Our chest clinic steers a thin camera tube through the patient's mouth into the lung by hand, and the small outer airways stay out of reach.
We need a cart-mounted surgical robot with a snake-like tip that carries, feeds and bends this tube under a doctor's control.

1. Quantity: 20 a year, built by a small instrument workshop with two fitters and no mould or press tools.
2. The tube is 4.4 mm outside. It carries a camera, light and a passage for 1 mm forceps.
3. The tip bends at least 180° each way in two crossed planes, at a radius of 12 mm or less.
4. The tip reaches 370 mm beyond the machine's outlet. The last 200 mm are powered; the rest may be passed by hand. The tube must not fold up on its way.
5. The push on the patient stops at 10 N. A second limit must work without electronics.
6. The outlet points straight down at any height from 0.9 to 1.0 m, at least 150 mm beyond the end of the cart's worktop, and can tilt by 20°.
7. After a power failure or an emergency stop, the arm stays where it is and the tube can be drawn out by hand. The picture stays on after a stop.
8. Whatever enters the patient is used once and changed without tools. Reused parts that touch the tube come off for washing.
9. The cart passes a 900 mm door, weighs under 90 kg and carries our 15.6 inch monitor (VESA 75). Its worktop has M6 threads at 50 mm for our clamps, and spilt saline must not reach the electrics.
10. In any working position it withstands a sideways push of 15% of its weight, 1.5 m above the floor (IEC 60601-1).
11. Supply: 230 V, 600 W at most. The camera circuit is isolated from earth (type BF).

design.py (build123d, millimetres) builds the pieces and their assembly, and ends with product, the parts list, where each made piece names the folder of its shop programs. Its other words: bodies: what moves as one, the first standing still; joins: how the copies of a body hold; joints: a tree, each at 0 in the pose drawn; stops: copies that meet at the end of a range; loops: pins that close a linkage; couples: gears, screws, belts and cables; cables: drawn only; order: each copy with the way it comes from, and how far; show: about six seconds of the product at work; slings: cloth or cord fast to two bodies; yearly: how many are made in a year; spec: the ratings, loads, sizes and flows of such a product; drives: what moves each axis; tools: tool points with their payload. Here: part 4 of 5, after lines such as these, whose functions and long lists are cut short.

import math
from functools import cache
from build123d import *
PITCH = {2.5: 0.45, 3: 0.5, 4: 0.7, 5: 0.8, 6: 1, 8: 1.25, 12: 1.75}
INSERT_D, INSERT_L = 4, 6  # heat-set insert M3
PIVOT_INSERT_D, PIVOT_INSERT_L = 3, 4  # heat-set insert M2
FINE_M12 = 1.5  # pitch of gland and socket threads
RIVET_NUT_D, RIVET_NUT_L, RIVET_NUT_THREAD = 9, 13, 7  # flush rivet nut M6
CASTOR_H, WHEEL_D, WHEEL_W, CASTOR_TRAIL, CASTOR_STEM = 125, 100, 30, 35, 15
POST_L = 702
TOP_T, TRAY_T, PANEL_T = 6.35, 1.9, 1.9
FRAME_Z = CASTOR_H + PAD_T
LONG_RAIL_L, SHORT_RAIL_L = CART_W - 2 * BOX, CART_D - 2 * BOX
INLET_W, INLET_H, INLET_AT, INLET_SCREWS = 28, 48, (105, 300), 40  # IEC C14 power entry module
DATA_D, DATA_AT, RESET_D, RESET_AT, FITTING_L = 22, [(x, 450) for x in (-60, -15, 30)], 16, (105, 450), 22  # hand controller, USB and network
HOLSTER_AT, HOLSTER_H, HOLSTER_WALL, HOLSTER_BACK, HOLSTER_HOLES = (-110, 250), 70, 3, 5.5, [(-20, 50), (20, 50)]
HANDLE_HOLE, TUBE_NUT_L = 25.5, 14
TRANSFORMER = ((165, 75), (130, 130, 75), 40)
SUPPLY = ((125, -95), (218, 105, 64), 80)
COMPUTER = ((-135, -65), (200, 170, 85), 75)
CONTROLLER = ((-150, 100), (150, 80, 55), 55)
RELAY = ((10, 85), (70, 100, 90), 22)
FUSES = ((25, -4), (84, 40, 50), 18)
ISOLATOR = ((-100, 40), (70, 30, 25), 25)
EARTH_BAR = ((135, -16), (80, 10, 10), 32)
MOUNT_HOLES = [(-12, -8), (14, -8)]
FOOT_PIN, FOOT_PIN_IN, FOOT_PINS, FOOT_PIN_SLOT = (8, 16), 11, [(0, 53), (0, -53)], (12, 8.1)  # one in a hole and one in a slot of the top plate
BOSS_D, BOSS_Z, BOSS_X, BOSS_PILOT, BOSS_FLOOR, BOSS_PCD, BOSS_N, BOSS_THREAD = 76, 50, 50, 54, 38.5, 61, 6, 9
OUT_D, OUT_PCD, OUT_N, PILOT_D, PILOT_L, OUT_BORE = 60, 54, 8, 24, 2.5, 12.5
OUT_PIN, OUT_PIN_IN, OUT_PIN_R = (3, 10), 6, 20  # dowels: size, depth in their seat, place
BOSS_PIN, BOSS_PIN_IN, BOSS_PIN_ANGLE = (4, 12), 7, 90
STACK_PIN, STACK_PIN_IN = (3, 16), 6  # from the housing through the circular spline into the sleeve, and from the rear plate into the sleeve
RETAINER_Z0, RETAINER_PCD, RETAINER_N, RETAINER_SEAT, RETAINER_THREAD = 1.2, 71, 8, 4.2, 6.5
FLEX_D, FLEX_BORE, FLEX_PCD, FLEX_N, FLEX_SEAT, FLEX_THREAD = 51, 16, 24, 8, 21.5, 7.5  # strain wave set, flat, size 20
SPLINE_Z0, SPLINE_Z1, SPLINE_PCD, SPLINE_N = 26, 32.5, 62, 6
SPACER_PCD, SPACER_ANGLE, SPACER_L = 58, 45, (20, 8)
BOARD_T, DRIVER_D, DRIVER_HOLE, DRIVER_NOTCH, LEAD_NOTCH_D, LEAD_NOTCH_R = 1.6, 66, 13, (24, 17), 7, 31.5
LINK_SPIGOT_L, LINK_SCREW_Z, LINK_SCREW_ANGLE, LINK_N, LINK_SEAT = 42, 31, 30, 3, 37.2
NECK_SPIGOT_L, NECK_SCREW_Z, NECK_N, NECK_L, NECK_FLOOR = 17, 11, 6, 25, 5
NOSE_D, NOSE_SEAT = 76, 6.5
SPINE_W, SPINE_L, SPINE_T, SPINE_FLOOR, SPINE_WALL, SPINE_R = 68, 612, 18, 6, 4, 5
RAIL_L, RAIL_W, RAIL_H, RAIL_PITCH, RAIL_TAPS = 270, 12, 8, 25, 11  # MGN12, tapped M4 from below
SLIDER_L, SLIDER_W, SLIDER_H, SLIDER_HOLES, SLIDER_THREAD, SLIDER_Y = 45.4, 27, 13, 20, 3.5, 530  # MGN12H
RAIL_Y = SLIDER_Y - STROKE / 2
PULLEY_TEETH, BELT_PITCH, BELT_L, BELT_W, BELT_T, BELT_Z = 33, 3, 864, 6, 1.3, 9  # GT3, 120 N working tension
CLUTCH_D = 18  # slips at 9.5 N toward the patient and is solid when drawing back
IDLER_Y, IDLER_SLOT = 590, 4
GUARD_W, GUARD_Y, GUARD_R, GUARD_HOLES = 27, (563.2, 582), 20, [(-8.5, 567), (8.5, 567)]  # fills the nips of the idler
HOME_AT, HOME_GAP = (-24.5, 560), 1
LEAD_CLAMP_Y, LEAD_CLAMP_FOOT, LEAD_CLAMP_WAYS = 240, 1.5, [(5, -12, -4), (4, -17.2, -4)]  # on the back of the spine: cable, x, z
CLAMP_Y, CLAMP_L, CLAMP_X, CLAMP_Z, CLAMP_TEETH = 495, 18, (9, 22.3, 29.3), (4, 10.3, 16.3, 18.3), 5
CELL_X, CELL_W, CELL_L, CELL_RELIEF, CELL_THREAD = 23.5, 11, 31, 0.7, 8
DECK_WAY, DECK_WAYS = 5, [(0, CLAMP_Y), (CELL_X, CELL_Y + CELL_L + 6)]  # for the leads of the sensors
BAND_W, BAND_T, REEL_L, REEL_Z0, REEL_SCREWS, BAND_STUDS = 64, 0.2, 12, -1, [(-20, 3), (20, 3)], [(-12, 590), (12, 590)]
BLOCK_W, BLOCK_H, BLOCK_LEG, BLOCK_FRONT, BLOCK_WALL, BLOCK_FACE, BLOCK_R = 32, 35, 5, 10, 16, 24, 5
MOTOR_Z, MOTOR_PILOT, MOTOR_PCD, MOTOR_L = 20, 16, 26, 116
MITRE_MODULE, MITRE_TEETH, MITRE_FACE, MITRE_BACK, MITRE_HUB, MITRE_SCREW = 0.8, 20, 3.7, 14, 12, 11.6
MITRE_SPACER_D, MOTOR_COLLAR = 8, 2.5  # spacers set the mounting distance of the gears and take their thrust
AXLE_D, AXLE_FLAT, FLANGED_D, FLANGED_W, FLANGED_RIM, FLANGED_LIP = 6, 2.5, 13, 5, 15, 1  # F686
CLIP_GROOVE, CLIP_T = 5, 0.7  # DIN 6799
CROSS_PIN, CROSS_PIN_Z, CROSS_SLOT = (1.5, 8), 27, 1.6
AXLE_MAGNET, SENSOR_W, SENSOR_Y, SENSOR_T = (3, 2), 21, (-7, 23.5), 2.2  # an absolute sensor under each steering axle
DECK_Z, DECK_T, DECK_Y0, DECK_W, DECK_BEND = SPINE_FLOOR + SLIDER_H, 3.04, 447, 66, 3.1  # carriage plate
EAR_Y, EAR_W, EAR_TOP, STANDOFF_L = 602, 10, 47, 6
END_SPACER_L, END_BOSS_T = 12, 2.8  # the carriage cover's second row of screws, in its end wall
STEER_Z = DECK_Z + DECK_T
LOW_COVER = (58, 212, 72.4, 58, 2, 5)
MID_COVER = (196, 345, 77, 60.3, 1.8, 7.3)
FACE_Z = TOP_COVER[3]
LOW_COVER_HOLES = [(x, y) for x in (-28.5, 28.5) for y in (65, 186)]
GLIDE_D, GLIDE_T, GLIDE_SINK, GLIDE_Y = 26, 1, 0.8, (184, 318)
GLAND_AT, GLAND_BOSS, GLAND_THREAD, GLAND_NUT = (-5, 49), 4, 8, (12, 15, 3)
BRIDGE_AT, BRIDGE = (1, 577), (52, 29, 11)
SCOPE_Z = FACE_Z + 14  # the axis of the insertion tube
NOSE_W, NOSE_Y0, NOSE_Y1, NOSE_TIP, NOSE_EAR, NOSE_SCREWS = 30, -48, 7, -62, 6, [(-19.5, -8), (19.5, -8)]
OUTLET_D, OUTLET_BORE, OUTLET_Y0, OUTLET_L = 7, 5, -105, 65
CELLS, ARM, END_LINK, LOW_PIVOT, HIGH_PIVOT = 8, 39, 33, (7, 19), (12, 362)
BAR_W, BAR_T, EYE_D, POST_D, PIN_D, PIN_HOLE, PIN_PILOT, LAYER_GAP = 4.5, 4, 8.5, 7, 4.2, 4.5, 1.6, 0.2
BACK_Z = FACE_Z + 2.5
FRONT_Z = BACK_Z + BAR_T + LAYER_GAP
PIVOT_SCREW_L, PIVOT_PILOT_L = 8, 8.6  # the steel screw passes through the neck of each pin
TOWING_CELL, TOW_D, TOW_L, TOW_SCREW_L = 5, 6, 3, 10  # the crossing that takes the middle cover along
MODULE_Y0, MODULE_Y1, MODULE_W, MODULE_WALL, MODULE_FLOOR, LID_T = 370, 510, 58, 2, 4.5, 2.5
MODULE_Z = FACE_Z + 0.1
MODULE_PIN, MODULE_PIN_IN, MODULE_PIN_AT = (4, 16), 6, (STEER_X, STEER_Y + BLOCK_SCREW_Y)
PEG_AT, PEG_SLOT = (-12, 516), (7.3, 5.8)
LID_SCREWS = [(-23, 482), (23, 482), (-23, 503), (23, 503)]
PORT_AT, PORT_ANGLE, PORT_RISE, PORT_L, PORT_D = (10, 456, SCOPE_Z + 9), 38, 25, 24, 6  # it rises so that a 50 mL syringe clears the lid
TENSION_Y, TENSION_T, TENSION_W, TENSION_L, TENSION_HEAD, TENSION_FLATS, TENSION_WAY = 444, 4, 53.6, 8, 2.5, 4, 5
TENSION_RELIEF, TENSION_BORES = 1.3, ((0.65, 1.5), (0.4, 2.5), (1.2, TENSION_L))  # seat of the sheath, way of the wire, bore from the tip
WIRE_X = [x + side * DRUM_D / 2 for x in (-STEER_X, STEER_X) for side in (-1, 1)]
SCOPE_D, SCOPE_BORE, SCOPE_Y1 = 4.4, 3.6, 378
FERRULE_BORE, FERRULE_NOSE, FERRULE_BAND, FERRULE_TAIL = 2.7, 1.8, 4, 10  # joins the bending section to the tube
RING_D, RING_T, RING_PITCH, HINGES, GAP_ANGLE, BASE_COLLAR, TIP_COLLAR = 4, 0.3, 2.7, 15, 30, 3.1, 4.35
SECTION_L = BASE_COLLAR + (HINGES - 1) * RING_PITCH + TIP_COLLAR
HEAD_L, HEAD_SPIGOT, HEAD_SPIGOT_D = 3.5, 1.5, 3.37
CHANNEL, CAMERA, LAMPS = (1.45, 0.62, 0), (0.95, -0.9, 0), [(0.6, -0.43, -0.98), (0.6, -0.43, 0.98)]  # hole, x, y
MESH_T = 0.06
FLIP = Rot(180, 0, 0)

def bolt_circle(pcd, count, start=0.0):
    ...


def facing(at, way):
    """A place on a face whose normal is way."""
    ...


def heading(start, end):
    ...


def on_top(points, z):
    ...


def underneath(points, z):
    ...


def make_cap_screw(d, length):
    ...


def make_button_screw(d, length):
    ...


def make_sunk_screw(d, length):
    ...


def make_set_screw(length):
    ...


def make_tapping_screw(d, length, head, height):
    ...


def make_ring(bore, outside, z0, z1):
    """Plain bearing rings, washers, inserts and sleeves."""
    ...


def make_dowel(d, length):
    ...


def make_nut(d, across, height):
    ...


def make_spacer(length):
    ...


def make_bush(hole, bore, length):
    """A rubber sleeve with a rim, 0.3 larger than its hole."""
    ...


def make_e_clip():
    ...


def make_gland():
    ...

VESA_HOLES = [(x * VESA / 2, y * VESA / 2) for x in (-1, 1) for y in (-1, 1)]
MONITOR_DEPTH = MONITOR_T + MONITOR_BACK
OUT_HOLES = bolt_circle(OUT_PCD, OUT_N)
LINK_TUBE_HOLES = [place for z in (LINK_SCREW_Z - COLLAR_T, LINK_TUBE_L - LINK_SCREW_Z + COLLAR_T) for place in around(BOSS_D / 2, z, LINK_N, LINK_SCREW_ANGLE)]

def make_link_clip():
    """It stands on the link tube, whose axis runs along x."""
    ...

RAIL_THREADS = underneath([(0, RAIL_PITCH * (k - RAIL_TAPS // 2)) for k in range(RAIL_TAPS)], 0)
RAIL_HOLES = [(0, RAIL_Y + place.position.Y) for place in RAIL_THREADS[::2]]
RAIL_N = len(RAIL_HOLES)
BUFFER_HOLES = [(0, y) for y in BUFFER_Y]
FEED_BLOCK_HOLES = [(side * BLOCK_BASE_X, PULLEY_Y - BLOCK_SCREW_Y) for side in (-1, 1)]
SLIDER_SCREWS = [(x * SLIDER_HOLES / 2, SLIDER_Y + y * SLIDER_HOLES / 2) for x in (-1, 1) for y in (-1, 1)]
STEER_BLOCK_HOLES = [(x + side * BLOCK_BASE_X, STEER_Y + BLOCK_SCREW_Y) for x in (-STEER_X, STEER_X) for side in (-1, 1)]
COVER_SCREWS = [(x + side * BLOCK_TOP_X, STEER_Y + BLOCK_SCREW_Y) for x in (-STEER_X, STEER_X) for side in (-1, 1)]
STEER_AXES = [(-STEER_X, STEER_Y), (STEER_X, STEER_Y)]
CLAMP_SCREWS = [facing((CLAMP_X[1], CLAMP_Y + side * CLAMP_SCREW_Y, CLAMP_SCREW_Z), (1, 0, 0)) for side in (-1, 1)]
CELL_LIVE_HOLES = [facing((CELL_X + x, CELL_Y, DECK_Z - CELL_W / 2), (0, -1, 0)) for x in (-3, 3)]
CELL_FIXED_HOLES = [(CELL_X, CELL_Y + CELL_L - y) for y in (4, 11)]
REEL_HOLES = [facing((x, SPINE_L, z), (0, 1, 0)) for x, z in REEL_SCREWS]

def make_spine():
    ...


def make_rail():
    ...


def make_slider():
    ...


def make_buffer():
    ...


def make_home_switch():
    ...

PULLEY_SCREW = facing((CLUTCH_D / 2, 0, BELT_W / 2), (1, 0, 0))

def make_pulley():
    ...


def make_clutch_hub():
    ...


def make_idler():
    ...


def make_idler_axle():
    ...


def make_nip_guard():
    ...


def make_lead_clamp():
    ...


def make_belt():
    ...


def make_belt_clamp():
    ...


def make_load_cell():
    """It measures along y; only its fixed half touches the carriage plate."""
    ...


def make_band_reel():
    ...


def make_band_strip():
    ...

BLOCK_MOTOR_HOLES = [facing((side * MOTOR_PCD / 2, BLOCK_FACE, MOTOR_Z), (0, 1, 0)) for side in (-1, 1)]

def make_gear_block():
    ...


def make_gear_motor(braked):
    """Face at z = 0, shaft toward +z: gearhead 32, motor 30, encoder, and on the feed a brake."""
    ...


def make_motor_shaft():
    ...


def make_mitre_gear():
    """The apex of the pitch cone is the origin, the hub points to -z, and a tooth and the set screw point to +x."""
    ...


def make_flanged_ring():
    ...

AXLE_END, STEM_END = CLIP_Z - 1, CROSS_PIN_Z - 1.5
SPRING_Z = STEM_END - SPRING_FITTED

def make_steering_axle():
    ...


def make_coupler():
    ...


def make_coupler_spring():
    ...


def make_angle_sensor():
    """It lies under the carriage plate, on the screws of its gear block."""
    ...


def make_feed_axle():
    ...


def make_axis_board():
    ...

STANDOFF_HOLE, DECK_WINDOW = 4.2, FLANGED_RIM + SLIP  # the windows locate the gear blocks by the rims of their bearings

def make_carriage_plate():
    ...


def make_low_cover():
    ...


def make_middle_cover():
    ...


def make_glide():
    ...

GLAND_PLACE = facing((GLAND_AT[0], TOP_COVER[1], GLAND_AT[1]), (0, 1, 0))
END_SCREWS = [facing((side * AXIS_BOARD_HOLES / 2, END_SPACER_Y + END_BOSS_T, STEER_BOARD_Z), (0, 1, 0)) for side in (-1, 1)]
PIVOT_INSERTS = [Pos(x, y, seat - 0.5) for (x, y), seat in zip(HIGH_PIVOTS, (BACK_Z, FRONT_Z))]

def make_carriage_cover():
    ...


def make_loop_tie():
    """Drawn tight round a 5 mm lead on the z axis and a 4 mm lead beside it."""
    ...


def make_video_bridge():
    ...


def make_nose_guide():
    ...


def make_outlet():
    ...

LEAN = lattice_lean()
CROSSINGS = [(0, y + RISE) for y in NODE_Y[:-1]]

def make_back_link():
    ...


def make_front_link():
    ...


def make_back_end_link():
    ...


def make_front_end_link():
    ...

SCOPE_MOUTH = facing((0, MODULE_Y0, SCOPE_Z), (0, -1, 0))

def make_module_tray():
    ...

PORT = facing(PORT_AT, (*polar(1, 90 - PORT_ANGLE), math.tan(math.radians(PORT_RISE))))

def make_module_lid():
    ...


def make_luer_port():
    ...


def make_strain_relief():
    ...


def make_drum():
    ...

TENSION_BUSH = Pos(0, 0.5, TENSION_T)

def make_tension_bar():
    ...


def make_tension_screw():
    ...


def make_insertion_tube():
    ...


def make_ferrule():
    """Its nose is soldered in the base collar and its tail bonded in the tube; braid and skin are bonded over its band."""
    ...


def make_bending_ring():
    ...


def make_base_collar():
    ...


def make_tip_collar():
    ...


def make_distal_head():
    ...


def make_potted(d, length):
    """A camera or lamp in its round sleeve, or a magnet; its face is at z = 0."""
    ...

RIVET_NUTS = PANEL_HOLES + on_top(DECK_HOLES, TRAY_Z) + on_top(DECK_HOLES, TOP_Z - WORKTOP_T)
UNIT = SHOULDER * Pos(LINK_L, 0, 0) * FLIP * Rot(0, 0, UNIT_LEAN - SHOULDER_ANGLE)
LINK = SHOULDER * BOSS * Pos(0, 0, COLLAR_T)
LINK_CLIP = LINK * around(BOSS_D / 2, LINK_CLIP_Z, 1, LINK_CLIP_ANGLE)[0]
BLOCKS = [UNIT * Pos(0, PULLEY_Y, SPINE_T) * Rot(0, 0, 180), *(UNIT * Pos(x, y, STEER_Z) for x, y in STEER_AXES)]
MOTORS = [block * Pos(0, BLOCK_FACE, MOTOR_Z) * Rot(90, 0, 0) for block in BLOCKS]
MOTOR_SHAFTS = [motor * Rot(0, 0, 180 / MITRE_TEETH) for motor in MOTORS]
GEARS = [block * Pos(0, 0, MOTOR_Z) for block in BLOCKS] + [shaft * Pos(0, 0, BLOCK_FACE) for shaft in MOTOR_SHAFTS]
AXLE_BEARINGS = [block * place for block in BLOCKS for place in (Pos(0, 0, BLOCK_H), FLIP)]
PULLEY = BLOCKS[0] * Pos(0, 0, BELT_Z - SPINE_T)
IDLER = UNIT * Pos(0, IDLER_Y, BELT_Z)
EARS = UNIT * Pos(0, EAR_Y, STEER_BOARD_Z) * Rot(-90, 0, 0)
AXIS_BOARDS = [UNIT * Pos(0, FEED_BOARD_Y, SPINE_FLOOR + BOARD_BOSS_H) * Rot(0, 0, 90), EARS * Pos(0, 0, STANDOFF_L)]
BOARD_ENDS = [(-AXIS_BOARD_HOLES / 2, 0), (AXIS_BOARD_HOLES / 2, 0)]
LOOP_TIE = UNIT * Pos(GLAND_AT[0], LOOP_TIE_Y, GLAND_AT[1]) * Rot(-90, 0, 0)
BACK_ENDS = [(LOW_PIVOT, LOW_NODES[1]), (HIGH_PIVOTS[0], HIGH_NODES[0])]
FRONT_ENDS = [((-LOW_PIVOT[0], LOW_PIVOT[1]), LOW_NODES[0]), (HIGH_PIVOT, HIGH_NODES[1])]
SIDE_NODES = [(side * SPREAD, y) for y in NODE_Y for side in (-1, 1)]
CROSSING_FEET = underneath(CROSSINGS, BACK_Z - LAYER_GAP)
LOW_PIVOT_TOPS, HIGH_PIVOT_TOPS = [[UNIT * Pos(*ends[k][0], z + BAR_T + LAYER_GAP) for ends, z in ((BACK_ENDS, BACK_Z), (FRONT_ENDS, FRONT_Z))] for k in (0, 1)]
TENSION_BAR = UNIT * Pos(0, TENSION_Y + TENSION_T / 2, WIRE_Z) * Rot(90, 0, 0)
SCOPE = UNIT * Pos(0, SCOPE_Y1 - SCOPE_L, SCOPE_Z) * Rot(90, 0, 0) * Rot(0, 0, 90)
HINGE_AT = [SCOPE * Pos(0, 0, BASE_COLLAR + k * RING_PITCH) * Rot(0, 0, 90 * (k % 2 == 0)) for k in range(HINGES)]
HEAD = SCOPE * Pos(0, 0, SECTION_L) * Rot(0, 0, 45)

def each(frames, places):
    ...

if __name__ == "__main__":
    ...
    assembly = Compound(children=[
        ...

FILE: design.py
        LINK_CLIP * make_link_clip(),  # Link cable clip-1
        *[LINK * place * Pos(0, 0, LINK_SEAT - BOSS_D / 2) * make_button_screw(8, 12) for place in LINK_TUBE_HOLES],  # Link screw

        UNIT * make_spine(),  # Spine-1
        *[UNIT * place * make_cap_screw(3, 12) for place in on_top(OUT_HOLES, NOSE_SEAT)],  # Elbow output screw
        UNIT * Pos(0, RAIL_Y, SPINE_FLOOR) * make_rail(),  # Feed rail-1
        UNIT * Pos(0, SLIDER_Y, SPINE_FLOOR) * make_slider(),  # Rail block-1
        *[UNIT * place * make_button_screw(4, 12) for place in underneath(RAIL_HOLES, 0)],  # Rail screw
        *[UNIT * place * make_buffer() for place in on_top(BUFFER_HOLES, SPINE_FLOOR)],  # End buffer
        UNIT * Pos(*HOME_AT, SPINE_FLOOR) * make_home_switch(),  # Home switch-1
        UNIT * Pos(*HOME_AT, SPINE_FLOOR + 7.4) * make_button_screw(3, 12),  # Home switch screw-1
        *[place * make_gear_block() for place in BLOCKS],  # Gear block
        *[place * make_flanged_ring() for place in AXLE_BEARINGS],  # Axle bearing outer ring
        *[place * make_ring(AXLE_D, 8.2, FLANGED_LIP - FLANGED_W, FLANGED_LIP) for place in AXLE_BEARINGS],  # Axle bearing inner ring
        BLOCKS[0] * make_feed_axle(),  # Feed axle-1
        *[place * make_steering_axle() for place in BLOCKS[1:]],  # Steering axle
        *[place * Pos(0, 0, -FLANGED_LIP - CLIP_T - 0.15) * make_e_clip() for place in BLOCKS[1:]],  # Axle clip
        *[place * Pos(0, 0, AXLE_END + AXLE_MAGNET[1]) * make_potted(*AXLE_MAGNET) for place in BLOCKS[1:]],  # Axle magnet
        *[place * Pos(0, 0, SPRING_Z) * make_coupler_spring() for place in BLOCKS[1:]],  # Coupler spring
        *[place * make_coupler() for place in BLOCKS[1:]],  # Coupler
        *[place * facing((-CROSS_PIN[1] / 2, 0, CROSS_PIN_Z), (1, 0, 0)) * make_dowel(*CROSS_PIN) for place in BLOCKS[1:]],  # Coupler pin
        UNIT * Pos(*MODULE_PIN_AT, STEER_Z + BLOCK_H - MODULE_PIN_IN) * make_dowel(*MODULE_PIN),  # Module dowel-1
        MOTORS[0] * make_gear_motor(True),  # Feed motor-1
        MOTOR_SHAFTS[0] * make_motor_shaft(),  # Feed motor shaft-1
        *[place * make_gear_motor(False) for place in MOTORS[1:]],  # Steering motor
        *[place * make_motor_shaft() for place in MOTOR_SHAFTS[1:]],  # Steering motor shaft
        *[place * Pos(0, 0, BLOCK_WALL - BLOCK_FACE) * FLIP * make_cap_screw(3, 12) for place in each(BLOCKS, BLOCK_MOTOR_HOLES)],  # Motor screw
        *[place * make_mitre_gear() for place in GEARS],  # Mitre gear
        *[place * make_ring(AXLE_D + 0.1, MITRE_SPACER_D, FLANGED_W - FLANGED_LIP, MOTOR_Z - MITRE_BACK) for place in BLOCKS],  # Axle spacer
        *[place * make_ring(AXLE_D + 0.1, MITRE_SPACER_D, MOTOR_COLLAR, BLOCK_FACE - MITRE_BACK) for place in MOTOR_SHAFTS],  # Motor spacer
        *[place * facing((AXLE_FLAT + 3, 0, -MITRE_SCREW), (1, 0, 0)) * make_set_screw(3) for place in GEARS],  # Gear set screw
        *[UNIT * place * make_button_screw(3, 25) for place in underneath(FEED_BLOCK_HOLES + LOW_COVER_HOLES, 0)],  # Spine screw
        PULLEY * make_pulley(),  # Feed pulley-1
        PULLEY * make_clutch_hub(),  # Slip clutch hub-1
        PULLEY * facing((AXLE_FLAT + 6, 0, BELT_W / 2), (1, 0, 0)) * make_set_screw(6),  # Pulley set screw-1
        IDLER * make_idler(),  # Idler pulley-1
        IDLER * make_idler_axle(),  # Idler axle-1
        UNIT * Pos(0, IDLER_Y) * FLIP * make_button_screw(5, 16),  # Idler screw-1
        UNIT * Pos(0, 0, SPINE_FLOOR) * make_nip_guard(),  # Nip guard-1
        *[UNIT * place * make_tapping_screw(2.9, 13, 5.5, 2.4) for place in underneath(GUARD_HOLES, 0)],  # Guard screw
        UNIT * Pos(0, LEAD_CLAMP_Y) * make_lead_clamp(),  # Cable clamp-1
        UNIT * Pos(0, LEAD_CLAMP_Y, -LEAD_CLAMP_FOOT) * FLIP * make_button_screw(3, 6),  # Cable clamp screw-1
        UNIT * Pos(0, 0, BELT_Z) * make_belt(),  # Feed belt-1
        UNIT * make_belt_clamp(),  # Belt clamp-1
        *[UNIT * place * make_tapping_screw(2.9, 13, 5.5, 2.4) for place in CLAMP_SCREWS],  # Belt clamp screw
        UNIT * make_load_cell(),  # Load cell-1
        *[UNIT * place * Pos(0, 0, CLAMP_L) * make_button_screw(3, 25) for place in CELL_LIVE_HOLES],  # Clamp tie screw

        *[UNIT * place * make_button_screw(3, 10) for place in on_top(CELL_FIXED_HOLES, STEER_Z)],  # Load cell screw
        *[UNIT * place * make_angle_sensor() for place in on_top(STEER_AXES, DECK_Z)],  # Angle sensor
        *[UNIT * place * make_bush(DECK_WAY, 3.8, 3) for place in on_top(DECK_WAYS, STEER_Z)],  # Sensor lead bush
        UNIT * make_band_reel(),  # Cover band reel-1
        *[UNIT * place * Pos(0, 0, REEL_L) * make_button_screw(3, 20) for place in REEL_HOLES],  # Reel screw
        UNIT * make_band_strip(),  # Cover band strip-1
        *[UNIT * place * make_nut(3, 5.5, 2.4) for place in on_top(BAND_STUDS, STEER_Z)],  # Band nut
        UNIT * make_carriage_plate(),  # Carriage plate-1
        *[UNIT * place * make_cap_screw(3, 6) for place in on_top(SLIDER_SCREWS, STEER_Z)],  # Rail block screw
        *[UNIT * place * make_button_screw(3, 12) for place in underneath(STEER_BLOCK_HOLES, DECK_Z - SENSOR_T)],  # Gear block screw
        *[EARS * place * make_ring(3, STANDOFF_HOLE, 0, STANDOFF_L) for place in on_top(BOARD_ENDS, 0)],  # Board standoff
        *[place * make_axis_board() for place in AXIS_BOARDS],  # Axis board
        *[AXIS_BOARDS[0] * place * make_button_screw(3, 6) for place in on_top(BOARD_ENDS, BOARD_T)],  # Board screw
        *[AXIS_BOARDS[1] * place * make_spacer(END_SPACER_L) for place in on_top(BOARD_ENDS, BOARD_T)],  # Cover spacer
        UNIT * make_low_cover(),  # Low cover-1
        *[UNIT * place * make_ring(3, INSERT_D, -INSERT_L, 0) for place in underneath(LOW_COVER_HOLES, SPINE_T)],  # Cover insert
        UNIT * make_middle_cover(),  # Middle cover-1
        *[UNIT * Pos(0, y, cover[3] - GLIDE_SINK) * make_glide() for y, cover in zip(GLIDE_Y, (LOW_COVER, MID_COVER))],  # Glide pad
        UNIT * make_carriage_cover(),  # Carriage cover-1
        *[UNIT * place * make_sunk_screw(3, 12) for place in on_top(COVER_SCREWS, FACE_Z)],  # Carriage cover screw
        *[UNIT * place * make_button_screw(3, 8) for place in END_SCREWS],  # Cover end screw
        UNIT * Pos(*PEG_AT, FACE_Z) * make_ring(3, INSERT_D, -4, 0),  # Peg insert-1
        UNIT * Pos(*PEG_AT, FACE_Z) * make_cap_screw(3, 5),  # Module peg-1
        *[UNIT * place * make_ring(2, PIVOT_INSERT_D, -PIVOT_INSERT_L, 0) for place in PIVOT_INSERTS],  # Pivot insert
        UNIT * GLAND_PLACE * make_gland(),  # Cable gland-1
        UNIT * GLAND_PLACE * Pos(0, 0, -GLAND_BOSS - GLAND_NUT[2]) * make_nut(*GLAND_NUT),  # Gland lock nut-1
        LOOP_TIE * make_loop_tie(),  # Loop tie-1
        UNIT * Pos(*BRIDGE_AT, FACE_Z) * make_video_bridge(),  # Video bridge-1
        UNIT * make_nose_guide(),  # Nose guide-1
        *[UNIT * place * make_cap_screw(3, 12) for place in on_top(NOSE_SCREWS, SPINE_T + NOSE_EAR)],  # Nose screw
        UNIT * Pos(0, OUTLET_Y0, SCOPE_Z) * Rot(-90, 0, 0) * make_outlet(),  # Outlet tube-1
        *[UNIT * Pos(*at, BACK_Z) * Rot(0, 0, LEAN) * make_back_link() for at in CROSSINGS],  # Lattice back link
        *[UNIT * Pos(*at, FRONT_Z) * Rot(0, 0, -LEAN) * make_front_link() for at in CROSSINGS],  # Lattice front link
        *[UNIT * Pos(*start, BACK_Z) * heading(start, end) * make_back_end_link() for start, end in BACK_ENDS],  # Back end link
        *[UNIT * Pos(*start, FRONT_Z) * heading(start, end) * make_front_end_link() for start, end in FRONT_ENDS],  # Front end link
        *[UNIT * place * make_tapping_screw(2, PIVOT_SCREW_L, 5.8, 1.4) for place in on_top(SIDE_NODES, FRONT_Z + BAR_T + LAYER_GAP)],  # Side pivot screw
        *[UNIT * place * make_tapping_screw(2, PIVOT_SCREW_L, 5.8, 1.4) for k, place in enumerate(CROSSING_FEET) if k != TOWING_CELL],  # Crossing screw
        UNIT * CROSSING_FEET[TOWING_CELL] * make_ring(2.2, TOW_D, 0, TOW_L),  # Towing sleeve-1
        UNIT * CROSSING_FEET[TOWING_CELL] * Pos(0, 0, TOW_L) * make_tapping_screw(2, TOW_SCREW_L, 5.8, 1.4),  # Towing screw-1
        *[place * make_tapping_screw(2, PIVOT_SCREW_L, 5.8, 1.4) for place in LOW_PIVOT_TOPS],  # End pivot screw
        *[place * make_tapping_screw(2, PIVOT_SCREW_L, 5.8, 1.4) for place in HIGH_PIVOT_TOPS],  # Lattice screw

        UNIT * make_module_tray(),  # Module tray-1
        UNIT * make_module_lid(),  # Module lid-1
        *[UNIT * place * make_tapping_screw(2.2, 9.5, 4.2, 1.8) for place in on_top(LID_SCREWS, SCOPE_Z + LID_T)],  # Module screw
        *[UNIT * place * make_drum() for place in on_top(STEER_AXES, MODULE_Z)],  # Wire drum
        TENSION_BAR * make_tension_bar(),  # Tension bar-1
        TENSION_BAR * TENSION_BUSH * make_bush(TENSION_WAY, 3.8, TENSION_T),  # Camera lead bush-1
        *[TENSION_BAR * Pos(x, 0, TENSION_T + 3.5) * make_tension_screw() for x in WIRE_X],  # Tension screw
        *[TENSION_BAR * Pos(x, 0, TENSION_T) * make_nut(3, 5.5, 1.5) for x in WIRE_X],  # Tension lock nut
        UNIT * PORT * Pos(0, 0, PORT_L) * make_luer_port(),  # Luer port-1
        UNIT * SCOPE_MOUTH * make_strain_relief(),  # Strain relief-1
        SCOPE * make_insertion_tube(),  # Insertion tube-1
        SCOPE * make_ferrule(),  # Ferrule-1
        SCOPE * make_base_collar(),  # Base collar-1
        *[place * make_bending_ring() for place in HINGE_AT[:-1]],  # Bending ring
        HINGE_AT[-1] * make_tip_collar(),  # Tip collar-1
        SCOPE * make_ring(RING_D + 0.02, RING_D + 0.02 + 2 * MESH_T, -FERRULE_BAND, SECTION_L),  # Mesh sleeve-1
        SCOPE * make_ring(RING_D + 0.02 + 2 * MESH_T, SCOPE_D, -FERRULE_BAND, SECTION_L),  # Bending skin-1
        HEAD * make_distal_head(),  # Distal head-1
        HEAD * Pos(*CAMERA[1:], HEAD_L) * make_potted(CAMERA[0], 3),  # Camera-1
        *[HEAD * Pos(x, y, HEAD_L) * make_potted(d, 1.5) for d, x, y in LAMPS],  # Lamp
    ])


# ================================================================ the product
def at(frame, x=0.0, y=0.0, z=0.0):
    return list((frame * Pos(x, y, z)).position)


def way(frame, x=0.0, y=0.0, z=1.0):
    return list(((frame * Pos(x, y, z)).position - frame.position).normalized())


def some(name, count, lot=0):
    """The names of count copies; lot says which such run."""
    return [f"{name}-{lot * count + k + 1}" for k in range(count)]


def lots(lot, counts):
    return [copy for name, count in counts.items() for copy in some(name, count, lot)]


def made(material, finish, folder=None, **more):
    return {"folder": folder, "material": material, "finish": finish, **more}


def bought(name, finish=None, material=None, grams=None, threads=None, **more):
    given = {"bought": name, "finish": finish, "material": material, "grams": grams, "threads": threads, **more}
    return {key: value for key, value in given.items() if value is not None}


def threads(places, d, depth, pitch=None, male=False):
    return [{"male": male, "d": d, "pitch": pitch or PITCH[d], "from": at(place), "to": at(place, z=-depth)} for place in places]


ALU, STEEL, INOX, CAST = "aluminium 6061-T6", "mild steel S235", "stainless steel 304", "aluminium A356"
BLACK, ORANGE, WHITE, GREY, ANODISED = "#16171a paint", "#f2600c paint", "#f1f1ea plastic", "#a3adb3 paint", "#17181b anodised aluminium"
ORIGIN = [Pos(0, 0, 0)]
CASTOR_NAME = "swivel castor 100 mm with total-lock brake, M12 stem"
MOUNT_NAME = "jointed desk monitor arm with friction swivels, VESA 75"
MONITOR_NAME = "15.6 inch monitor 12 V 12 W"
STOP_NAME = "emergency stop button 16 mm, latching, 2 NC contacts"
ROLLER_NAME = "crossed roller bearing RA5008, 50 x 66 x 8"
REDUCER_NAME = "strain wave reducer set, flat, size 20, ratio 100"
MOTOR_NAME = "frameless brushless motor 50 x 16, 24 V, 0.45 N m rated, 1.2 N m peak"
BRAKE_NAME = "spring-applied brake 24 V 5 W, 0.6 N m"
RAIL_NAME = "miniature profile rail MGN12 x 270, tapped from below, with MGN12H block"
FEED_NAME = "DC gear motor 30 mm 24 V 20 W, planetary gearbox 66:1, 1.5 N m, with encoder and power-off brake 0.05 N m"
STEER_NAME = "DC gear motor 30 mm 24 V 60 W, planetary gearbox 5.8:1, 0.39 N m, with encoder"
IDLER_NAME = "GT3 idler pulley 33 teeth with ball bearing and tapped axle"
CLUTCH_NAME = "GT3 pulley 33 teeth on a one-way slip clutch 0.15 N m, bore 6"
BAND_NAME = "roll-up cover 64 x 250, polyurethane-coated fabric band, with spring reel and end strip"
FLANGED_NAME = "flanged ball bearing F686ZZ, 6 x 13 x 5"
PIVOT_SCREW = bought("washer-head screw for plastics 2 x 8", "stainless steel", INOX, 0.4, threads(ORIGIN, 2, PIVOT_SCREW_L, -0.9, True))
RING_NUT = bought("ring nut M16 x 1", "black plastic", "PA6", 1, threads([Pos(0, 0, -3)], 16, 4, 1))
MOTOR_THREADS = threads(on_top(bolt_circle(MOTOR_PCD, 4), 0), 3, 6)


def boxed(name, finish, grams, unit):
    return bought(name, finish, "steel DC01", grams, threads(underneath([(-unit[2], 0), (unit[2], 0)], 0), 4, 8))


def locked(screw, finish=None):
    return bought(f"{screw} with thread lock", finish)


def dowel(size):
    return bought(f"ISO2338 {size[0]}x{size[1]}")


def fitting(name, finish, d):
    return bought(name, finish, "PA6", 14, threads(ORIGIN, d, FITTING_L, 1, True))


def spacer(length):
    return bought(f"hexagon spacer M3 x {length}, male and female", "brass", "brass C360", round(0.16 * length, 1), threads(ORIGIN, 3, 5, male=True) + threads([Pos(0, 0, length)], 3, 7))


PIECES = {
    "Handle post": made(STEEL, BLACK), "Post": made(STEEL, BLACK), "Long rail": made(STEEL, BLACK), "Short rail": made(STEEL, BLACK), "Castor pad": made(STEEL, BLACK),
    "Rivet nut": bought("flush knurled rivet nut M6", "zinc steel", STEEL, 3, threads([Pos(0, 0, RIVET_NUT_THREAD - RIVET_NUT_L)], 6, RIVET_NUT_THREAD)),
    "Castor stem": bought(CASTOR_NAME, "zinc steel", STEEL, 150, threads([Pos(0, 0, CASTOR_STEM)], 12, CASTOR_STEM, male=True)),
    "Castor fork": bought(CASTOR_NAME, "zinc steel", STEEL, 280), "Castor wheel": bought(CASTOR_NAME, "grey plastic", "PA6", 170),
    "Tray": made("galvanised steel DX51D", "zinc steel"),
    "Isolating transformer": boxed("medical isolating transformer 230 V 600 VA", "black plastic", 5200, TRANSFORMER),
    "Power supply": boxed("medical power supply 24 V 21 A with fan", "aluminium", 1500, SUPPLY),
    "Image computer": boxed("fanless medical image computer 230 V 90 W", "dark grey paint", 2800, COMPUTER),
    "Motion controller": boxed("motion controller 24 V 8 W with real-time bus", "dark grey paint", 600, CONTROLLER),
    "Safety relay": boxed("two-channel safety relay with contactor 24 V 25 A", "yellow plastic", 450, RELAY),
    "Fuse block": boxed("terminal block 24 V with electronic fuses 12 A, 3 A and 1 A", "grey plastic", 140, FUSES),
    "Camera isolator": boxed("medical USB isolator 4 kV, two means of patient protection, with isolated 5 V 2 W", "grey plastic", 70, ISOLATOR),
    "Earth bar": {**boxed("earth bar with six screw terminals", "brass", 60, EARTH_BAR), "material": "brass C360"},
    # The paint is masked round each earth stud
    "Earth stud": bought("STUD M4x10"), "Earth lug": bought("ring terminal M4", "steel", "copper", 0.3), "Earth nut": bought("ISO4032 M4"), "Earth screw": bought("ISO7380 M4x6"),
    "Unit screw": bought("ISO7380 M4x8"), "Tray screw": bought("ISO7380 M6x16"),
    "Top plate": made(INOX, "stainless steel"), "Drip sheet": made(INOX, "stainless steel"), "Top screw": bought("ISO10642 M6x20"),
    "Left grommet": bought("split cable grommet 36 mm with strain relief, 5 ways", "black rubber", "rubber EPDM", 9),
    "Rear grommet": bought("split cable grommet 36 mm with strain relief, 2 ways", "black rubber", "rubber EPDM", 9),
    "Front panel": made("aluminium 5052-H32", GREY), "Handle panel": made("aluminium 5052-H32", GREY), "Inlet panel": made("aluminium 5052-H32", GREY),
    "Panel screw": bought("ISO7380 M6x16", "stainless steel"), "Inlet screw": bought("ISO7380 M3x6"),
    "USB socket": fitting("USB panel socket M22", "black plastic", DATA_D), "Network socket": fitting("isolating RJ45 panel socket M22", "black plastic", DATA_D),
    "Socket ring nut": bought("ring nut M22 x 1", "black plastic", "PA6", 1, threads([Pos(0, 0, -PANEL_T)], DATA_D, 4, 1)),
    "Reset button": fitting("piezo push button 16 mm, 24 V, 1 NO contact", "blue plastic", RESET_D), "Reset ring nut": RING_NUT,
    "Hand controller": bought("USB hand controller 5 V with two thumb sticks and enabling bar", "grey plastic", "PC-ABS", 190),
    "Holster": bought("wall holster for the hand controller", "dark grey plastic", "ABS", 60, threads(underneath(HOLSTER_HOLES, 0), 4, HOLSTER_BACK)), "Holster screw": bought("ISO7380 M4x6"),
    "Mains inlet": bought("IEC C14 power entry module 250 V 6 A with switch, fuses and filter", "black plastic", "PA6-GF30 V0", 70,
                          threads(on_top([(-INLET_SCREWS / 2, 0), (INLET_SCREWS / 2, 0)], 0), 3, 5)),
    "Handle": made(INOX, "chrome"), "Handle screw": bought("ISO7380 M8x16"),
    "Tube nut": bought("weld-in threaded tube plug M8 for tube 25 x 1.5", "stainless steel", INOX, 30, threads(ORIGIN, 8, TUBE_NUT_L)),
    "Monitor arm base": bought(MOUNT_NAME, BLACK, "aluminium A380", 380, threads(underneath(MOUNT_HOLES, 0), 6, 12)),
    "Monitor lower arm": bought(MOUNT_NAME, BLACK, "aluminium A380", 340), "Monitor upper arm": bought(MOUNT_NAME, BLACK, "aluminium A380", 720),
    "Monitor swivel": bought(MOUNT_NAME, BLACK, "aluminium A380", 130), "Monitor plate": bought(MOUNT_NAME, BLACK, STEEL, 210),
    "Cable tie": bought("cable tie 4 x 200", "black plastic", "PA6", 1, flexible=True), "Mount screw": bought("ISO7380 M6x16"), "VESA screw": bought("ISO7380 M4x8"),
    "Monitor": bought(MONITOR_NAME, "#0e0f11 plastic", "PC-ABS V0", 1900, threads(underneath(VESA_HOLES, -MONITOR_DEPTH), 4, 9)),
    "Screen": bought(MONITOR_NAME, "#2b3a46 plastic", "glass", 270),
    "Stop pendant": made("PA12", "black plastic"), "Pendant lid": made("PA12", "black plastic"), "Pendant screw": bought("TAPPING 2.9x9.5"),
    "Cord grip": bought("moulded cord grip for 4 mm cable", "black rubber", "TPU", 0.3),
    "Emergency stop switch": bought(STOP_NAME, "yellow plastic", "PA6", 12, threads(ORIGIN, 16, 10, 1, True)),
    "Emergency stop button": bought(STOP_NAME, "red plastic", "PA6", 4),
    "Stop ring nut": RING_NUT,

    "Arm foot": made(ALU, ANODISED), "Foot screw": bought("ISO4762 M6x20"),
    "Foot dowel": dowel(FOOT_PIN), "Output dowel": dowel(OUT_PIN), "Boss dowel": dowel(BOSS_PIN), "Spigot dowel": dowel(BOSS_PIN), "Spline dowel": dowel(STACK_PIN), "Rear plate dowel": dowel(STACK_PIN),
    "Foot socket": bought("keyed M12 panel socket, 16 A", "nickel", "brass C360", 18, threads(ORIGIN, 12, 10, FINE_M12, True) + threads([Pos(0, 0, 12)], 12, 8, 1, True)),
    "Bus plug": bought("keyed M12 bus plug", "yellow plastic", "TPU", 15, threads([Pos(0, 0, 12)], 12, 8, 1)),
    "Power plug": bought("keyed M12 power plug, 16 A", "black plastic", "TPU", 15, threads([Pos(0, 0, 12)], 12, 8, 1)),
    "Base output screw": locked("ISO4762 M3x14"), "Shoulder output screw": locked("ISO4762 M3x12"), "Elbow output screw": locked("ISO4762 M3x12", "blackened steel"),
    "Joint housing": made(CAST, BLACK), "Shoulder housing": made(CAST, ORANGE, "joint_housing"),
    "Housing bush": bought("cable bush 15 x 13", "black rubber", "rubber EPDM", 0.2), "Motor lead bush": bought("cable bush 4.5 x 3.2", "black rubber", "rubber EPDM", 0.1),
    "Output flange": made("aluminium 7075-T6", "aluminium"), "Bearing retainer": made(ALU, ANODISED),
    "Crossed roller inner ring": bought(ROLLER_NAME, "steel", "bearing steel 100Cr6", 38), "Crossed roller outer ring": bought(ROLLER_NAME, "steel", "bearing steel 100Cr6", 42),
    "Lip seal": bought("rotary lip seal 60 x 64 x 3", "black rubber", "rubber NBR", 2), "Retainer screw": locked("ISO4762 M2.5x10"),
    "Clamp hub": made("aluminium 7075-T6", "aluminium"), "Cable tube": made(INOX, "stainless steel"), "Cable tube bush": bought("plain polymer bush 13 x 15 x 3", "yellow plastic", "acetal (POM)", 0.2),
    "Flexspline": bought(REDUCER_NAME, "steel", "alloy steel 42CrMo4", 20), "Circular spline": bought(REDUCER_NAME, "steel", "ductile iron", 60),
    "Wave generator": bought(REDUCER_NAME, "steel", "alloy steel 42CrMo4", 55), "Flexspline screw": locked("ISO4762 M4x14"),
    "Motor sleeve": made(ALU, "aluminium"), "Rear plate": made(ALU, "aluminium"), "Rotor shaft": made("stainless steel 303", "stainless steel"),
    "Motor stator": bought(MOTOR_NAME, "copper", "electrical steel M270-35A", 115), "Motor rotor": bought(MOTOR_NAME, "steel", "steel C45", 42),
    "Rotor bearing inner ring": bought("BEARING 6803"), "Rotor bearing outer ring": bought("BEARING 6803"),
    "Wave washer": bought("wave spring washer for bearing 6803, 0.5 fitted, 1.2 free", "steel", "spring steel", 0.4, flexible=True),
    "Motor tie screw": locked("ISO4762 M3x50"), "Brake screw": locked("ISO4762 M2.5x8"),
    "Brake": bought(BRAKE_NAME, "blackened steel", STEEL, 45), "Brake disc": bought(BRAKE_NAME, "steel", STEEL, 10),
    "Motor encoder ring": bought("two-pole NdFeB encoder ring 28 x 36 x 7 on hub", "dark grey plastic", "PA6-GF30", 26),
    "Output encoder ring": bought("reflective absolute encoder disc 26 mm on hub", "aluminium", ALU, 2),
    "Board spacer": spacer(SPACER_L[0]), "Cap spacer": spacer(SPACER_L[1]),
    "Driver board": made("FR4", "green"), "Joint cap": made(ALU, ANODISED), "Cap screw": bought("ISO10642 M3x8", "blackened steel"),
    "Neck spigot": made(ALU, ANODISED), "Neck hub": made(ALU, ANODISED), "Neck spigot screw": locked("ISO4762 M4x25"), "Neck screw": locked("ISO7380 M5x10", "blackened steel"),
    "Shoulder spigot": made(ALU, ANODISED, "link_spigot"), "Elbow spigot": made(ALU, "aluminium", "link_spigot"), "Link spigot screw": locked("ISO4762 M4x50"),
    "Link tube": made(ALU, ORANGE), "Link screw": locked("ISO7380 M8x12", "stainless steel"),
    "Link cable clip": bought("self-adhesive saddle clip for cables of 4 and 5 mm", "grey plastic", "PA6", 1),

    "Spine": made(ALU, "#f1f1ea paint"), "Spine screw": bought("ISO7380 M3x25"),
    "Feed rail": bought(RAIL_NAME, "steel", "stainless steel 420", 175, threads(RAIL_THREADS, 4, RAIL_H)),
    "Rail block": bought(RAIL_NAME, "steel", "stainless steel 420", 54, threads(on_top([(x, y - SLIDER_Y) for x, y in SLIDER_SCREWS], SLIDER_H), 3, SLIDER_THREAD)),
    "Rail screw": bought("ISO7380 M4x12"), "Rail block screw": locked("ISO4762 M3x6"),
    "End buffer": bought("urethane buffer 10 x 10.5 with M3 stud", "black plastic", "TPU", 2, threads(ORIGIN, 3, 5, male=True)),
    "Home switch": bought("inductive home switch 24 V, 8 x 23, 2 mm on all metals", "dark grey plastic", "PBT-GF30", 5), "Home switch screw": bought("ISO7380 M3x12"),
    "Gear block": made(ALU, "aluminium"), "Gear block screw": locked("ISO7380 M3x12"), "Motor screw": locked("ISO4762 M3x12"),
    "Axle bearing outer ring": bought(FLANGED_NAME, "steel", "bearing steel 100Cr6", 2), "Axle bearing inner ring": bought(FLANGED_NAME, "steel", "bearing steel 100Cr6", 1),
    "Feed axle": made("stainless steel 303", "stainless steel"), "Steering axle": made("stainless steel 303", "stainless steel"), "Axle clip": bought("DIN6799 5"),
    "Coupler": made("stainless steel 303", "stainless steel"), "Coupler spring": made(INOX, "stainless steel"), "Coupler pin": bought("spring pin ISO 8752 1.5 x 8", "steel", "spring steel", 0.1),
    "Axle magnet": bought("diametrically magnetised NdFeB disc 3 x 2", "nickel", "steel C45", 0.1),
    "Angle sensor": bought("potted absolute magnetic angle sensor 3.3 V, 12 bit", "black plastic", "PBT-GF30", 2.5),
    "Axle spacer": bought("ground spacer 6 x 8 x 2", "steel", "steel C45", 0.3), "Motor spacer": bought("ground spacer 6 x 8 x 7.5", "steel", "steel C45", 1.2),
    "Feed motor": bought(FEED_NAME, "blackened steel", STEEL, 390, MOTOR_THREADS), "Feed motor shaft": bought(FEED_NAME, "steel", "steel C45", 6),
    "Steering motor": bought(STEER_NAME, "blackened steel", STEEL, 390, MOTOR_THREADS), "Steering motor shaft": bought(STEER_NAME, "steel", "steel C45", 6),
    "Mitre gear": bought("mitre gear module 0.8, 20 teeth, bore 6, case-hardened", "blackened steel", "case-hardening steel 16MnCr5", 7, threads([facing((MITRE_HUB / 2, 0, -MITRE_SCREW), (1, 0, 0))], 3, 3)),
    "Gear set screw": locked("ISO4026 M3x3"), "Pulley set screw": locked("ISO4026 M3x6"),
    "Feed pulley": bought(CLUTCH_NAME, "aluminium", ALU, 12), "Slip clutch hub": bought(CLUTCH_NAME, "steel", "steel C45", 14, threads([PULLEY_SCREW], 3, (CLUTCH_D - AXLE_D) / 2)),
    "Idler pulley": bought(IDLER_NAME, "aluminium", ALU, 15), "Idler axle": bought(IDLER_NAME, "steel", "bearing steel 100Cr6", 6, threads([Pos(0, 0, BELT_W + 1.5)], 5, 10.5)),
    "Idler screw": locked("ISO7380 M5x16"), "Feed belt": bought("toothed belt GT3, 3 mm pitch, 864 x 6", "black rubber", "rubber CR", 13),
    "Nip guard": made("PA12", WHITE), "Guard screw": bought("TAPPING 2.9x13"),
    "Cable clamp": bought("screw-down clamp for cables of 4 and 5 mm", "black plastic", "PA6", 1), "Cable clamp screw": bought("ISO7380 M3x6"),
    "Belt clamp": made("PA12", WHITE), "Belt clamp screw": bought("TAPPING 2.9x13"), "Clamp tie screw": locked("ISO7380 M3x25"), "Load cell screw": locked("ISO7380 M3x10"),
    "Load cell": bought("load cell 100 N, tension and compression, 1 kOhm bridge 3.3 V", "aluminium", "aluminium 7075-T6", 9, threads(CELL_LIVE_HOLES + on_top(CELL_FIXED_HOLES, DECK_Z), 3, CELL_THREAD)),
    "Sensor lead bush": bought("cable bush 5 x 3.8", "black rubber", "rubber EPDM", 0.1),
    "Cover band reel": bought(BAND_NAME, WHITE, "ABS", 16), "Reel screw": bought("ISO7380 M3x20"),
    "Cover band strip": bought(BAND_NAME, WHITE, "PA6-GF30", 1, threads(on_top(BAND_STUDS, DECK_Z + 6.5), 3, 6.5, male=True)), "Band nut": locked("ISO4032 M3"),
    "Carriage plate": made("aluminium 5052-H32", "aluminium"), "Board standoff": bought("STANDOFF M3x6"),
    "Axis board": made("FR4", "green"), "Board screw": bought("ISO7380 M3x6"),
    "Low cover": made("PA12", WHITE), "Middle cover": made("PA12", WHITE), "Carriage cover": made("PA12", WHITE), "Glide pad": made("PA12", "black plastic"),
    "Cover insert": bought("INSERT M3x6"), "Carriage cover screw": bought("ISO10642 M3x12"), "Cover spacer": spacer(END_SPACER_L), "Cover end screw": bought("ISO7380 M3x8"),
    "Module dowel": dowel(MODULE_PIN), "Peg insert": bought("INSERT M3x4"), "Module peg": locked("ISO4762 M3x5", "blackened steel"), "Pivot insert": bought("INSERT M2x4"),
    "Loop tie": bought("cable tie 4 x 100", "black plastic", "PA6", 0.5, flexible=True),
    "Gland lock nut": bought("lock nut M12 x 1.5 for a cable gland", "steel", "brass C360", 2, threads([Pos(0, 0, GLAND_NUT[2])], 12, GLAND_NUT[2], FINE_M12)),
    "Cable gland": bought("GLAND M12", "black plastic"), "Video bridge": bought("USB video bridge for the chip camera, 5 V 1 W", "black plastic", "ABS", 18),
    # Nose, outlet and lattice are sealed, and come off as one set by four machine screws, to be washed after each patient
    "Nose guide": made("PA12", WHITE), "Nose screw": bought("ISO4762 M3x12"), "Outlet tube": made(INOX, "stainless steel"),
    "Lattice back link": made("PA12", WHITE), "Lattice front link": made("PA12", WHITE), "Back end link": made("PA12", WHITE), "Front end link": made("PA12", WHITE),
    "Side pivot screw": PIVOT_SCREW, "Crossing screw": PIVOT_SCREW, "End pivot screw": PIVOT_SCREW,
    "Lattice screw": bought("washer-head machine screw M2 x 8", "stainless steel", INOX, 0.4, threads(ORIGIN, 2, PIVOT_SCREW_L, 0.4, True)),
    "Towing sleeve": bought("nylon spacer 6 x 2.2 x 3", WHITE, "PA6", 0.1),
    "Towing screw": bought("washer-head screw for plastics 2 x 10", "stainless steel", INOX, 0.45, threads(ORIGIN, 2, TOW_SCREW_L, -0.9, True)),

    # The module with its scope serves one patient; it is bonded shut once its wires are set
    "Module tray": made("PA12", WHITE), "Module lid": made("PA12", WHITE), "Module screw": bought("TAPPING 2.2x9.5"),
    "Wire drum": made("acetal (POM)", WHITE), "Tension bar": made(ALU, "aluminium", threads=threads(on_top([(x, 0) for x in WIRE_X], TENSION_T), 3, TENSION_T)),
    "Tension screw": made("stainless steel 303", "stainless steel", threads=threads([Pos(0, 0, -TENSION_RELIEF)], 3, TENSION_L - TENSION_RELIEF, male=True)), "Tension lock nut": bought("ISO4035 M3"),
    "Camera lead bush": bought("cable bush 5 x 3.8", "black rubber", "rubber EPDM", 0.1),
    "Luer port": bought("female Luer lock fitting", WHITE, "PC", 0.6), "Strain relief": bought("strain relief boot for 4.4 mm tube", "white rubber", "TPU", 0.5),
    "Insertion tube": bought("braided catheter tube 4.4 x 3.6, cut to 626", "#c9cdd0 plastic", "PA12", 5), "Ferrule": made(INOX, "stainless steel"),
    "Base collar": made(INOX, "stainless steel", set=True), "Bending ring": made(INOX, "stainless steel", set=True), "Tip collar": made(INOX, "stainless steel", set=True),
    "Mesh sleeve": bought("stainless wire braid sleeve 4.1 mm", "stainless steel", "fabric", 0.1), "Bending skin": bought("endoscope bending rubber 4.4 mm", "#c9cdd0 rubber", "TPU", 0.1),
    "Distal head": made("stainless steel 316", "stainless steel"),
    "Camera": bought("CMOS camera 1/36 inch, 200 x 200 pixels, in a 0.9 mm sleeve", "black plastic", "glass", 0.01), "Lamp": bought("white LED 3 V 15 mW in a 0.55 mm sleeve", "clear", "glass"),
}
for name, piece in PIECES.items():
    if "folder" in piece and not piece["folder"]:
        piece["folder"] = name.lower().replace(" ", "_")

# ---------------------------------------------------------------- bodies
AXES = ("base", "shoulder", "elbow")
HOUSING_COPIES = ("Joint housing-1", "Shoulder housing-1", "Joint housing-2")
STATOR_SIDE = {"Crossed roller outer ring": 1, "Bearing retainer": 1, "Lip seal": 1, "Retainer screw": RETAINER_N, "Circular spline": 1, "Motor sleeve": 1, "Motor stator": 1,
               "Rotor bearing outer ring": 2, "Wave washer": 1, "Rear plate": 1, "Housing bush": 1, "Motor lead bush": 1, "Motor tie screw": SPLINE_N, "Brake": 1, "Brake screw": 3, "Board spacer": 3,
               "Driver board": 1, "Cap spacer": 3, "Joint cap": 1, "Cap screw": 3, "Boss dowel": 1, "Spline dowel": 1, "Rear plate dowel": 1}
OUTPUT_SIDE = {"Output flange": 1, "Output dowel": 1, "Crossed roller inner ring": 1, "Clamp hub": 1, "Cable tube": 1, "Flexspline": 1, "Flexspline screw": FLEX_N, "Output encoder ring": 1}
ROTOR_SIDE = {"Wave generator": 1, "Motor rotor": 1, "Rotor shaft": 1, "Rotor bearing inner ring": 2, "Brake disc": 1, "Motor encoder ring": 1, "Cable tube bush": 1}
BLOCK_SIDE = {"Gear block": 1, "Axle bearing outer ring": 2, "Motor screw": 2}
DRIVES = ("feed", "up-down", "left-right")
MOTOR_COPIES = (("Feed motor-1", "Feed motor shaft-1"), ("Steering motor-1", "Steering motor shaft-1"), ("Steering motor-2", "Steering motor shaft-2"))
AXLE_COPIES = ("Feed axle-1", "Steering axle-1", "Steering axle-2")
AXLE_SIDE = {"Mitre gear": 1, "Gear set screw": 1, "Axle bearing inner ring": 2, "Axle spacer": 1}
STEERING_SIDE = {"Axle clip": 1, "Axle magnet": 1, "Coupler spring": 1, "Coupler": 1, "Coupler pin": 1, "Wire drum": 1}
RINGS = ["carriage", *(f"ring {k + 1}" for k in range(HINGES - 1)), "tip"]
RING_COPIES = ["Base collar-1", *some("Bending ring", HINGES - 1), "Tip collar-1"]
MODULE_COPIES = ["Module tray-1", "Module lid-1", *some("Module screw", 4), "Tension bar-1", "Camera lead bush-1", *some("Tension screw", 4), *some("Tension lock nut", 4), "Luer port-1",
                 "Strain relief-1", "Insertion tube-1", "Ferrule-1", "Base collar-1", "Mesh sleeve-1", "Bending skin-1"]
CROSSING_COPIES = [[screw] for screw in some("Crossing screw", CELLS - 1)]
CROSSING_COPIES.insert(TOWING_CELL, ["Towing sleeve-1", "Towing screw-1"])

BODIES = {
    "cart": [],
    **{f"castor {k}": [f"Castor fork-{k}"] for k in (1, 2, 3, 4)}, **{f"wheel {k}": [f"Castor wheel-{k}"] for k in (1, 2, 3, 4)},
    "monitor lower arm": ["Monitor lower arm-1"], "monitor upper arm": ["Monitor upper arm-1", "Cable tie-1"], "monitor swivel": ["Monitor swivel-1"],
    "monitor": ["Monitor plate-1", "Monitor-1", "Screen-1", *some("VESA screw", 4)], "stop button": ["Emergency stop button-1"],
    "pedestal": [HOUSING_COPIES[0], *lots(0, STATOR_SIDE), *lots(1, OUTPUT_SIDE), "Neck spigot-1", "Spigot dowel-1", "Neck hub-1", *some("Neck spigot screw", BOSS_N),
                 *some("Neck screw", NECK_N), *some("Shoulder output screw", OUT_N)],
    "link": [*HOUSING_COPIES[1:], *lots(1, STATOR_SIDE), *lots(2, STATOR_SIDE), "Shoulder spigot-1", "Elbow spigot-1", "Spigot dowel-2", "Spigot dowel-3", "Link tube-1", "Link cable clip-1",
             *some("Link spigot screw", 2 * BOSS_N), *some("Link screw", 2 * LINK_N)],
    **{f"{axis} rotor": lots(k, ROTOR_SIDE) for k, axis in enumerate(AXES)},
    "drive unit": [*lots(2, OUTPUT_SIDE), *lots(0, BLOCK_SIDE), "Spine-1", "Feed rail-1", "Home switch-1", "Home switch screw-1", "Feed motor-1", "Idler axle-1", "Idler screw-1",
                   "Feed belt-1", "Axis board-1", "Low cover-1", "Glide pad-1", "Nose guide-1", "Outlet tube-1", "Nip guard-1", "Cable clamp-1", "Cable clamp screw-1",
                   *lots(0, {"Elbow output screw": OUT_N, "Rail screw": RAIL_N, "End buffer": 2, "Spine screw": 6, "Board screw": 2, "Cover insert": 4, "Nose screw": 2, "Guard screw": 2}),
                   "Cover band reel-1", *some("Reel screw", 2), *some("End pivot screw", 2)],
    "carriage": [*lots(1, BLOCK_SIDE), *lots(2, BLOCK_SIDE), "Rail block-1", "Carriage plate-1", "Belt clamp-1", "Load cell-1", "Axis board-2", "Carriage cover-1", "Cover band strip-1",
                 "Module dowel-1", "Peg insert-1", "Module peg-1", "Cable gland-1", "Gland lock nut-1", "Loop tie-1", "Video bridge-1", *MODULE_COPIES,
                 *lots(0, {"Steering motor": 2, "Belt clamp screw": 2, "Clamp tie screw": 2, "Load cell screw": 2, "Angle sensor": 2, "Sensor lead bush": 2, "Band nut": 2, "Rail block screw": 4,
                           "Gear block screw": 4, "Board standoff": 2, "Cover spacer": 2, "Carriage cover screw": 4, "Cover end screw": 2, "Pivot insert": 2, "Lattice screw": 2})],
    "middle cover": ["Middle cover-1", "Glide pad-2"], "idler": ["Idler pulley-1"],
    **{f"{drive} motor": [MOTOR_COPIES[k][1], f"Motor spacer-{k + 1}", f"Mitre gear-{k + 4}", f"Gear set screw-{k + 4}"] for k, drive in enumerate(DRIVES)},
    "feed axle": [AXLE_COPIES[0], *lots(0, AXLE_SIDE), "Feed pulley-1", "Slip clutch hub-1", "Pulley set screw-1"],
    **{f"{DRIVES[k]} axle": [AXLE_COPIES[k], *lots(k, AXLE_SIDE), *lots(k - 1, STEERING_SIDE)] for k in (1, 2)},
    "low back link": ["Back end link-1", "Side pivot screw-2"], "low front link": ["Front end link-1"],
    "high back link": ["Back end link-2", f"Side pivot screw-{2 * CELLS + 1}"], "high front link": ["Front end link-2"],
    **{f"back link {k + 1}": [f"Lattice back link-{k + 1}", f"Side pivot screw-{2 * k + 1}", f"Side pivot screw-{2 * k + 4}"] for k in range(CELLS)},
    **{f"front link {k + 1}": [f"Lattice front link-{k + 1}", *CROSSING_COPIES[k]] for k in range(CELLS)},
    **{body: [copy] for body, copy in zip(RINGS[1:-1], RING_COPIES[1:-1])},
    "tip": ["Tip collar-1", "Distal head-1", "Camera-1", *some("Lamp", 2)],
}

PANEL_COPIES = ("Front panel-1", "Front panel-2", "Handle panel-1", "Inlet panel-1")

def frame_piece(point):
    """The post or long rail on which a point lies."""
    rear = point.Y > 0
    if abs(point.X) > LONG_RAIL_L / 2:
        return f"{'Post' if point.X > 0 else 'Handle post'}-{1 + rear}"
    return f"Long rail-{1 + 2 * rear + (point.Z > FRAME_Z + POST_L / 2)}"


# The frame is MIG welded; stators, magnets and the parts of the scope are bonded with epoxy
JOINS = [
    *([f"Castor pad-{k + 1}", post, "weld"] for k, post in enumerate(("Handle post-1", "Handle post-2", "Post-1", "Post-2"))),
    *([rail, post, "weld"] for kind, lot, posts in (("Long rail", 0, ("Handle post-1", "Post-1")), ("Long rail", 1, ("Handle post-2", "Post-2")),
                                                    ("Short rail", 0, some("Handle post", 2)), ("Short rail", 1, some("Post", 2))) for rail in some(kind, 2, lot) for post in posts),
    *([nut, "Handle-1", "weld"] for nut in some("Tube nut", 2)), *([grommet, "Drip sheet-1", "snap"] for grommet in ("Left grommet-1", "Rear grommet-1")),
    *([f"Rivet nut-{k + 1}", frame_piece(place.position), "crimp"] for k, place in enumerate(RIVET_NUTS)),
    *([f"Earth stud-{k + 1}", sheet, "press"] for k, sheet in enumerate((*PANEL_COPIES, "Tray-1"))),
    ["Cable tie-1", "Monitor upper arm-1", "tie"], ["Cord grip-1", "Stop pendant-1", "snap"], ["Camera lead bush-1", "Tension bar-1", "press"],
    *([f"Housing bush-{k + 1}", housing, "press"] for k, housing in enumerate(HOUSING_COPIES)),
    ["Stop pendant-1", "Top plate-1", "rests"], ["Hand controller-1", "Holster-1", "rests"], ["Drip sheet-1", "Top plate-1", "glue"], ["Link cable clip-1", "Link tube-1", "glue"],
    *([pin, "Arm foot-1", "press"] for pin in some("Foot dowel", 2)),
    *([f"{pin}-{k + 1}", housing, "press"] for pin in ("Boss dowel", "Spline dowel") for k, housing in enumerate(HOUSING_COPIES)),
    *([pin, ring, "press"] for pin, ring in zip(some("Spigot dowel", 3), ("Neck spigot-1", "Shoulder spigot-1", "Elbow spigot-1"))),
    *([f"{a}-{k}", f"{b}-{k}", how] for k in (1, 2, 3) for a, b, how in (
        ("Lip seal", "Bearing retainer", "press"), ("Motor lead bush", "Rear plate", "press"), ("Output dowel", "Output flange", "press"),
        ("Rear plate dowel", "Rear plate", "press"), ("Cable tube bush", "Motor encoder ring", "press"),
        ("Cable tube", "Clamp hub", "glue"), ("Motor stator", "Motor sleeve", "glue"), ("Motor rotor", "Rotor shaft", "glue"),
        ("Wave generator", "Rotor shaft", "glue"), ("Motor encoder ring", "Rotor shaft", "glue"), ("Output encoder ring", "Cable tube", "glue"))),
    *([ring, f"Rotor shaft-{k + 1}", "press"] for k in range(3) for ring in some("Rotor bearing inner ring", 2, k)),
    *([ring, f"Gear block-{k + 1}", "press"] for k in range(3) for ring in some("Axle bearing outer ring", 2, k)),
    *([f"{a}-{k}", f"{b}-{k}", how] for k in (1, 2) for a, b, how in (("Axle clip", "Steering axle", "snap"), ("Axle magnet", "Steering axle", "glue"), ("Coupler pin", "Coupler", "press"))),
    ["Module dowel-1", "Gear block-3", "press"], *([bush, "Carriage plate-1", "press"] for bush in some("Sensor lead bush", 2)),
    *([standoff, "Carriage plate-1", "press"] for standoff in some("Board standoff", 2)),
    *([insert, "Low cover-1", "press"] for insert in some("Cover insert", 4)), *([insert, "Carriage cover-1", "press"] for insert in ("Peg insert-1", *some("Pivot insert", 2))),
    ["Glide pad-1", "Low cover-1", "glue"], ["Glide pad-2", "Middle cover-1", "glue"],
    ["Video bridge-1", "Carriage cover-1", "glue"], ["Outlet tube-1", "Nose guide-1", "glue"], ["Luer port-1", "Module lid-1", "glue"],
    ["Module tray-1", "Carriage cover-1", "snap"], ["Module lid-1", "Module tray-1", "glue"], ["Strain relief-1", "Module tray-1", "glue"],
    ["Insertion tube-1", "Strain relief-1", "glue"], ["Ferrule-1", "Insertion tube-1", "glue"], ["Base collar-1", "Ferrule-1", "solder"], ["Distal head-1", "Tip collar-1", "glue"],
    ["Mesh sleeve-1", "Ferrule-1", "glue"], ["Bending skin-1", "Mesh sleeve-1", "glue"],
    *([part, "Distal head-1", "glue"] for part in ("Camera-1", "Lamp-1", "Lamp-2")),
]


# ---------------------------------------------------------------- joints
def hinge(name, on, moves, frame, axis=(0, 0, 1), **more):
    return {"name": name, "type": "hinge", "on": on, "moves": moves, "at": at(frame), "axis": way(frame, *axis), **more}


def slide(name, on, moves, frame, axis, **more):
    return {**hinge(name, on, moves, frame, axis, **more), "type": "slide"}


def lattice_point(point):
    return UNIT * Pos(*point, FRONT_Z)


def lattice_loop(first, second, point):
    return {"between": [first, second], "at": at(lattice_point(point)), "axis": way(UNIT)}


FAMILIES = {"up-down": range(0, HINGES, 2), "left-right": range(1, HINGES, 2)}
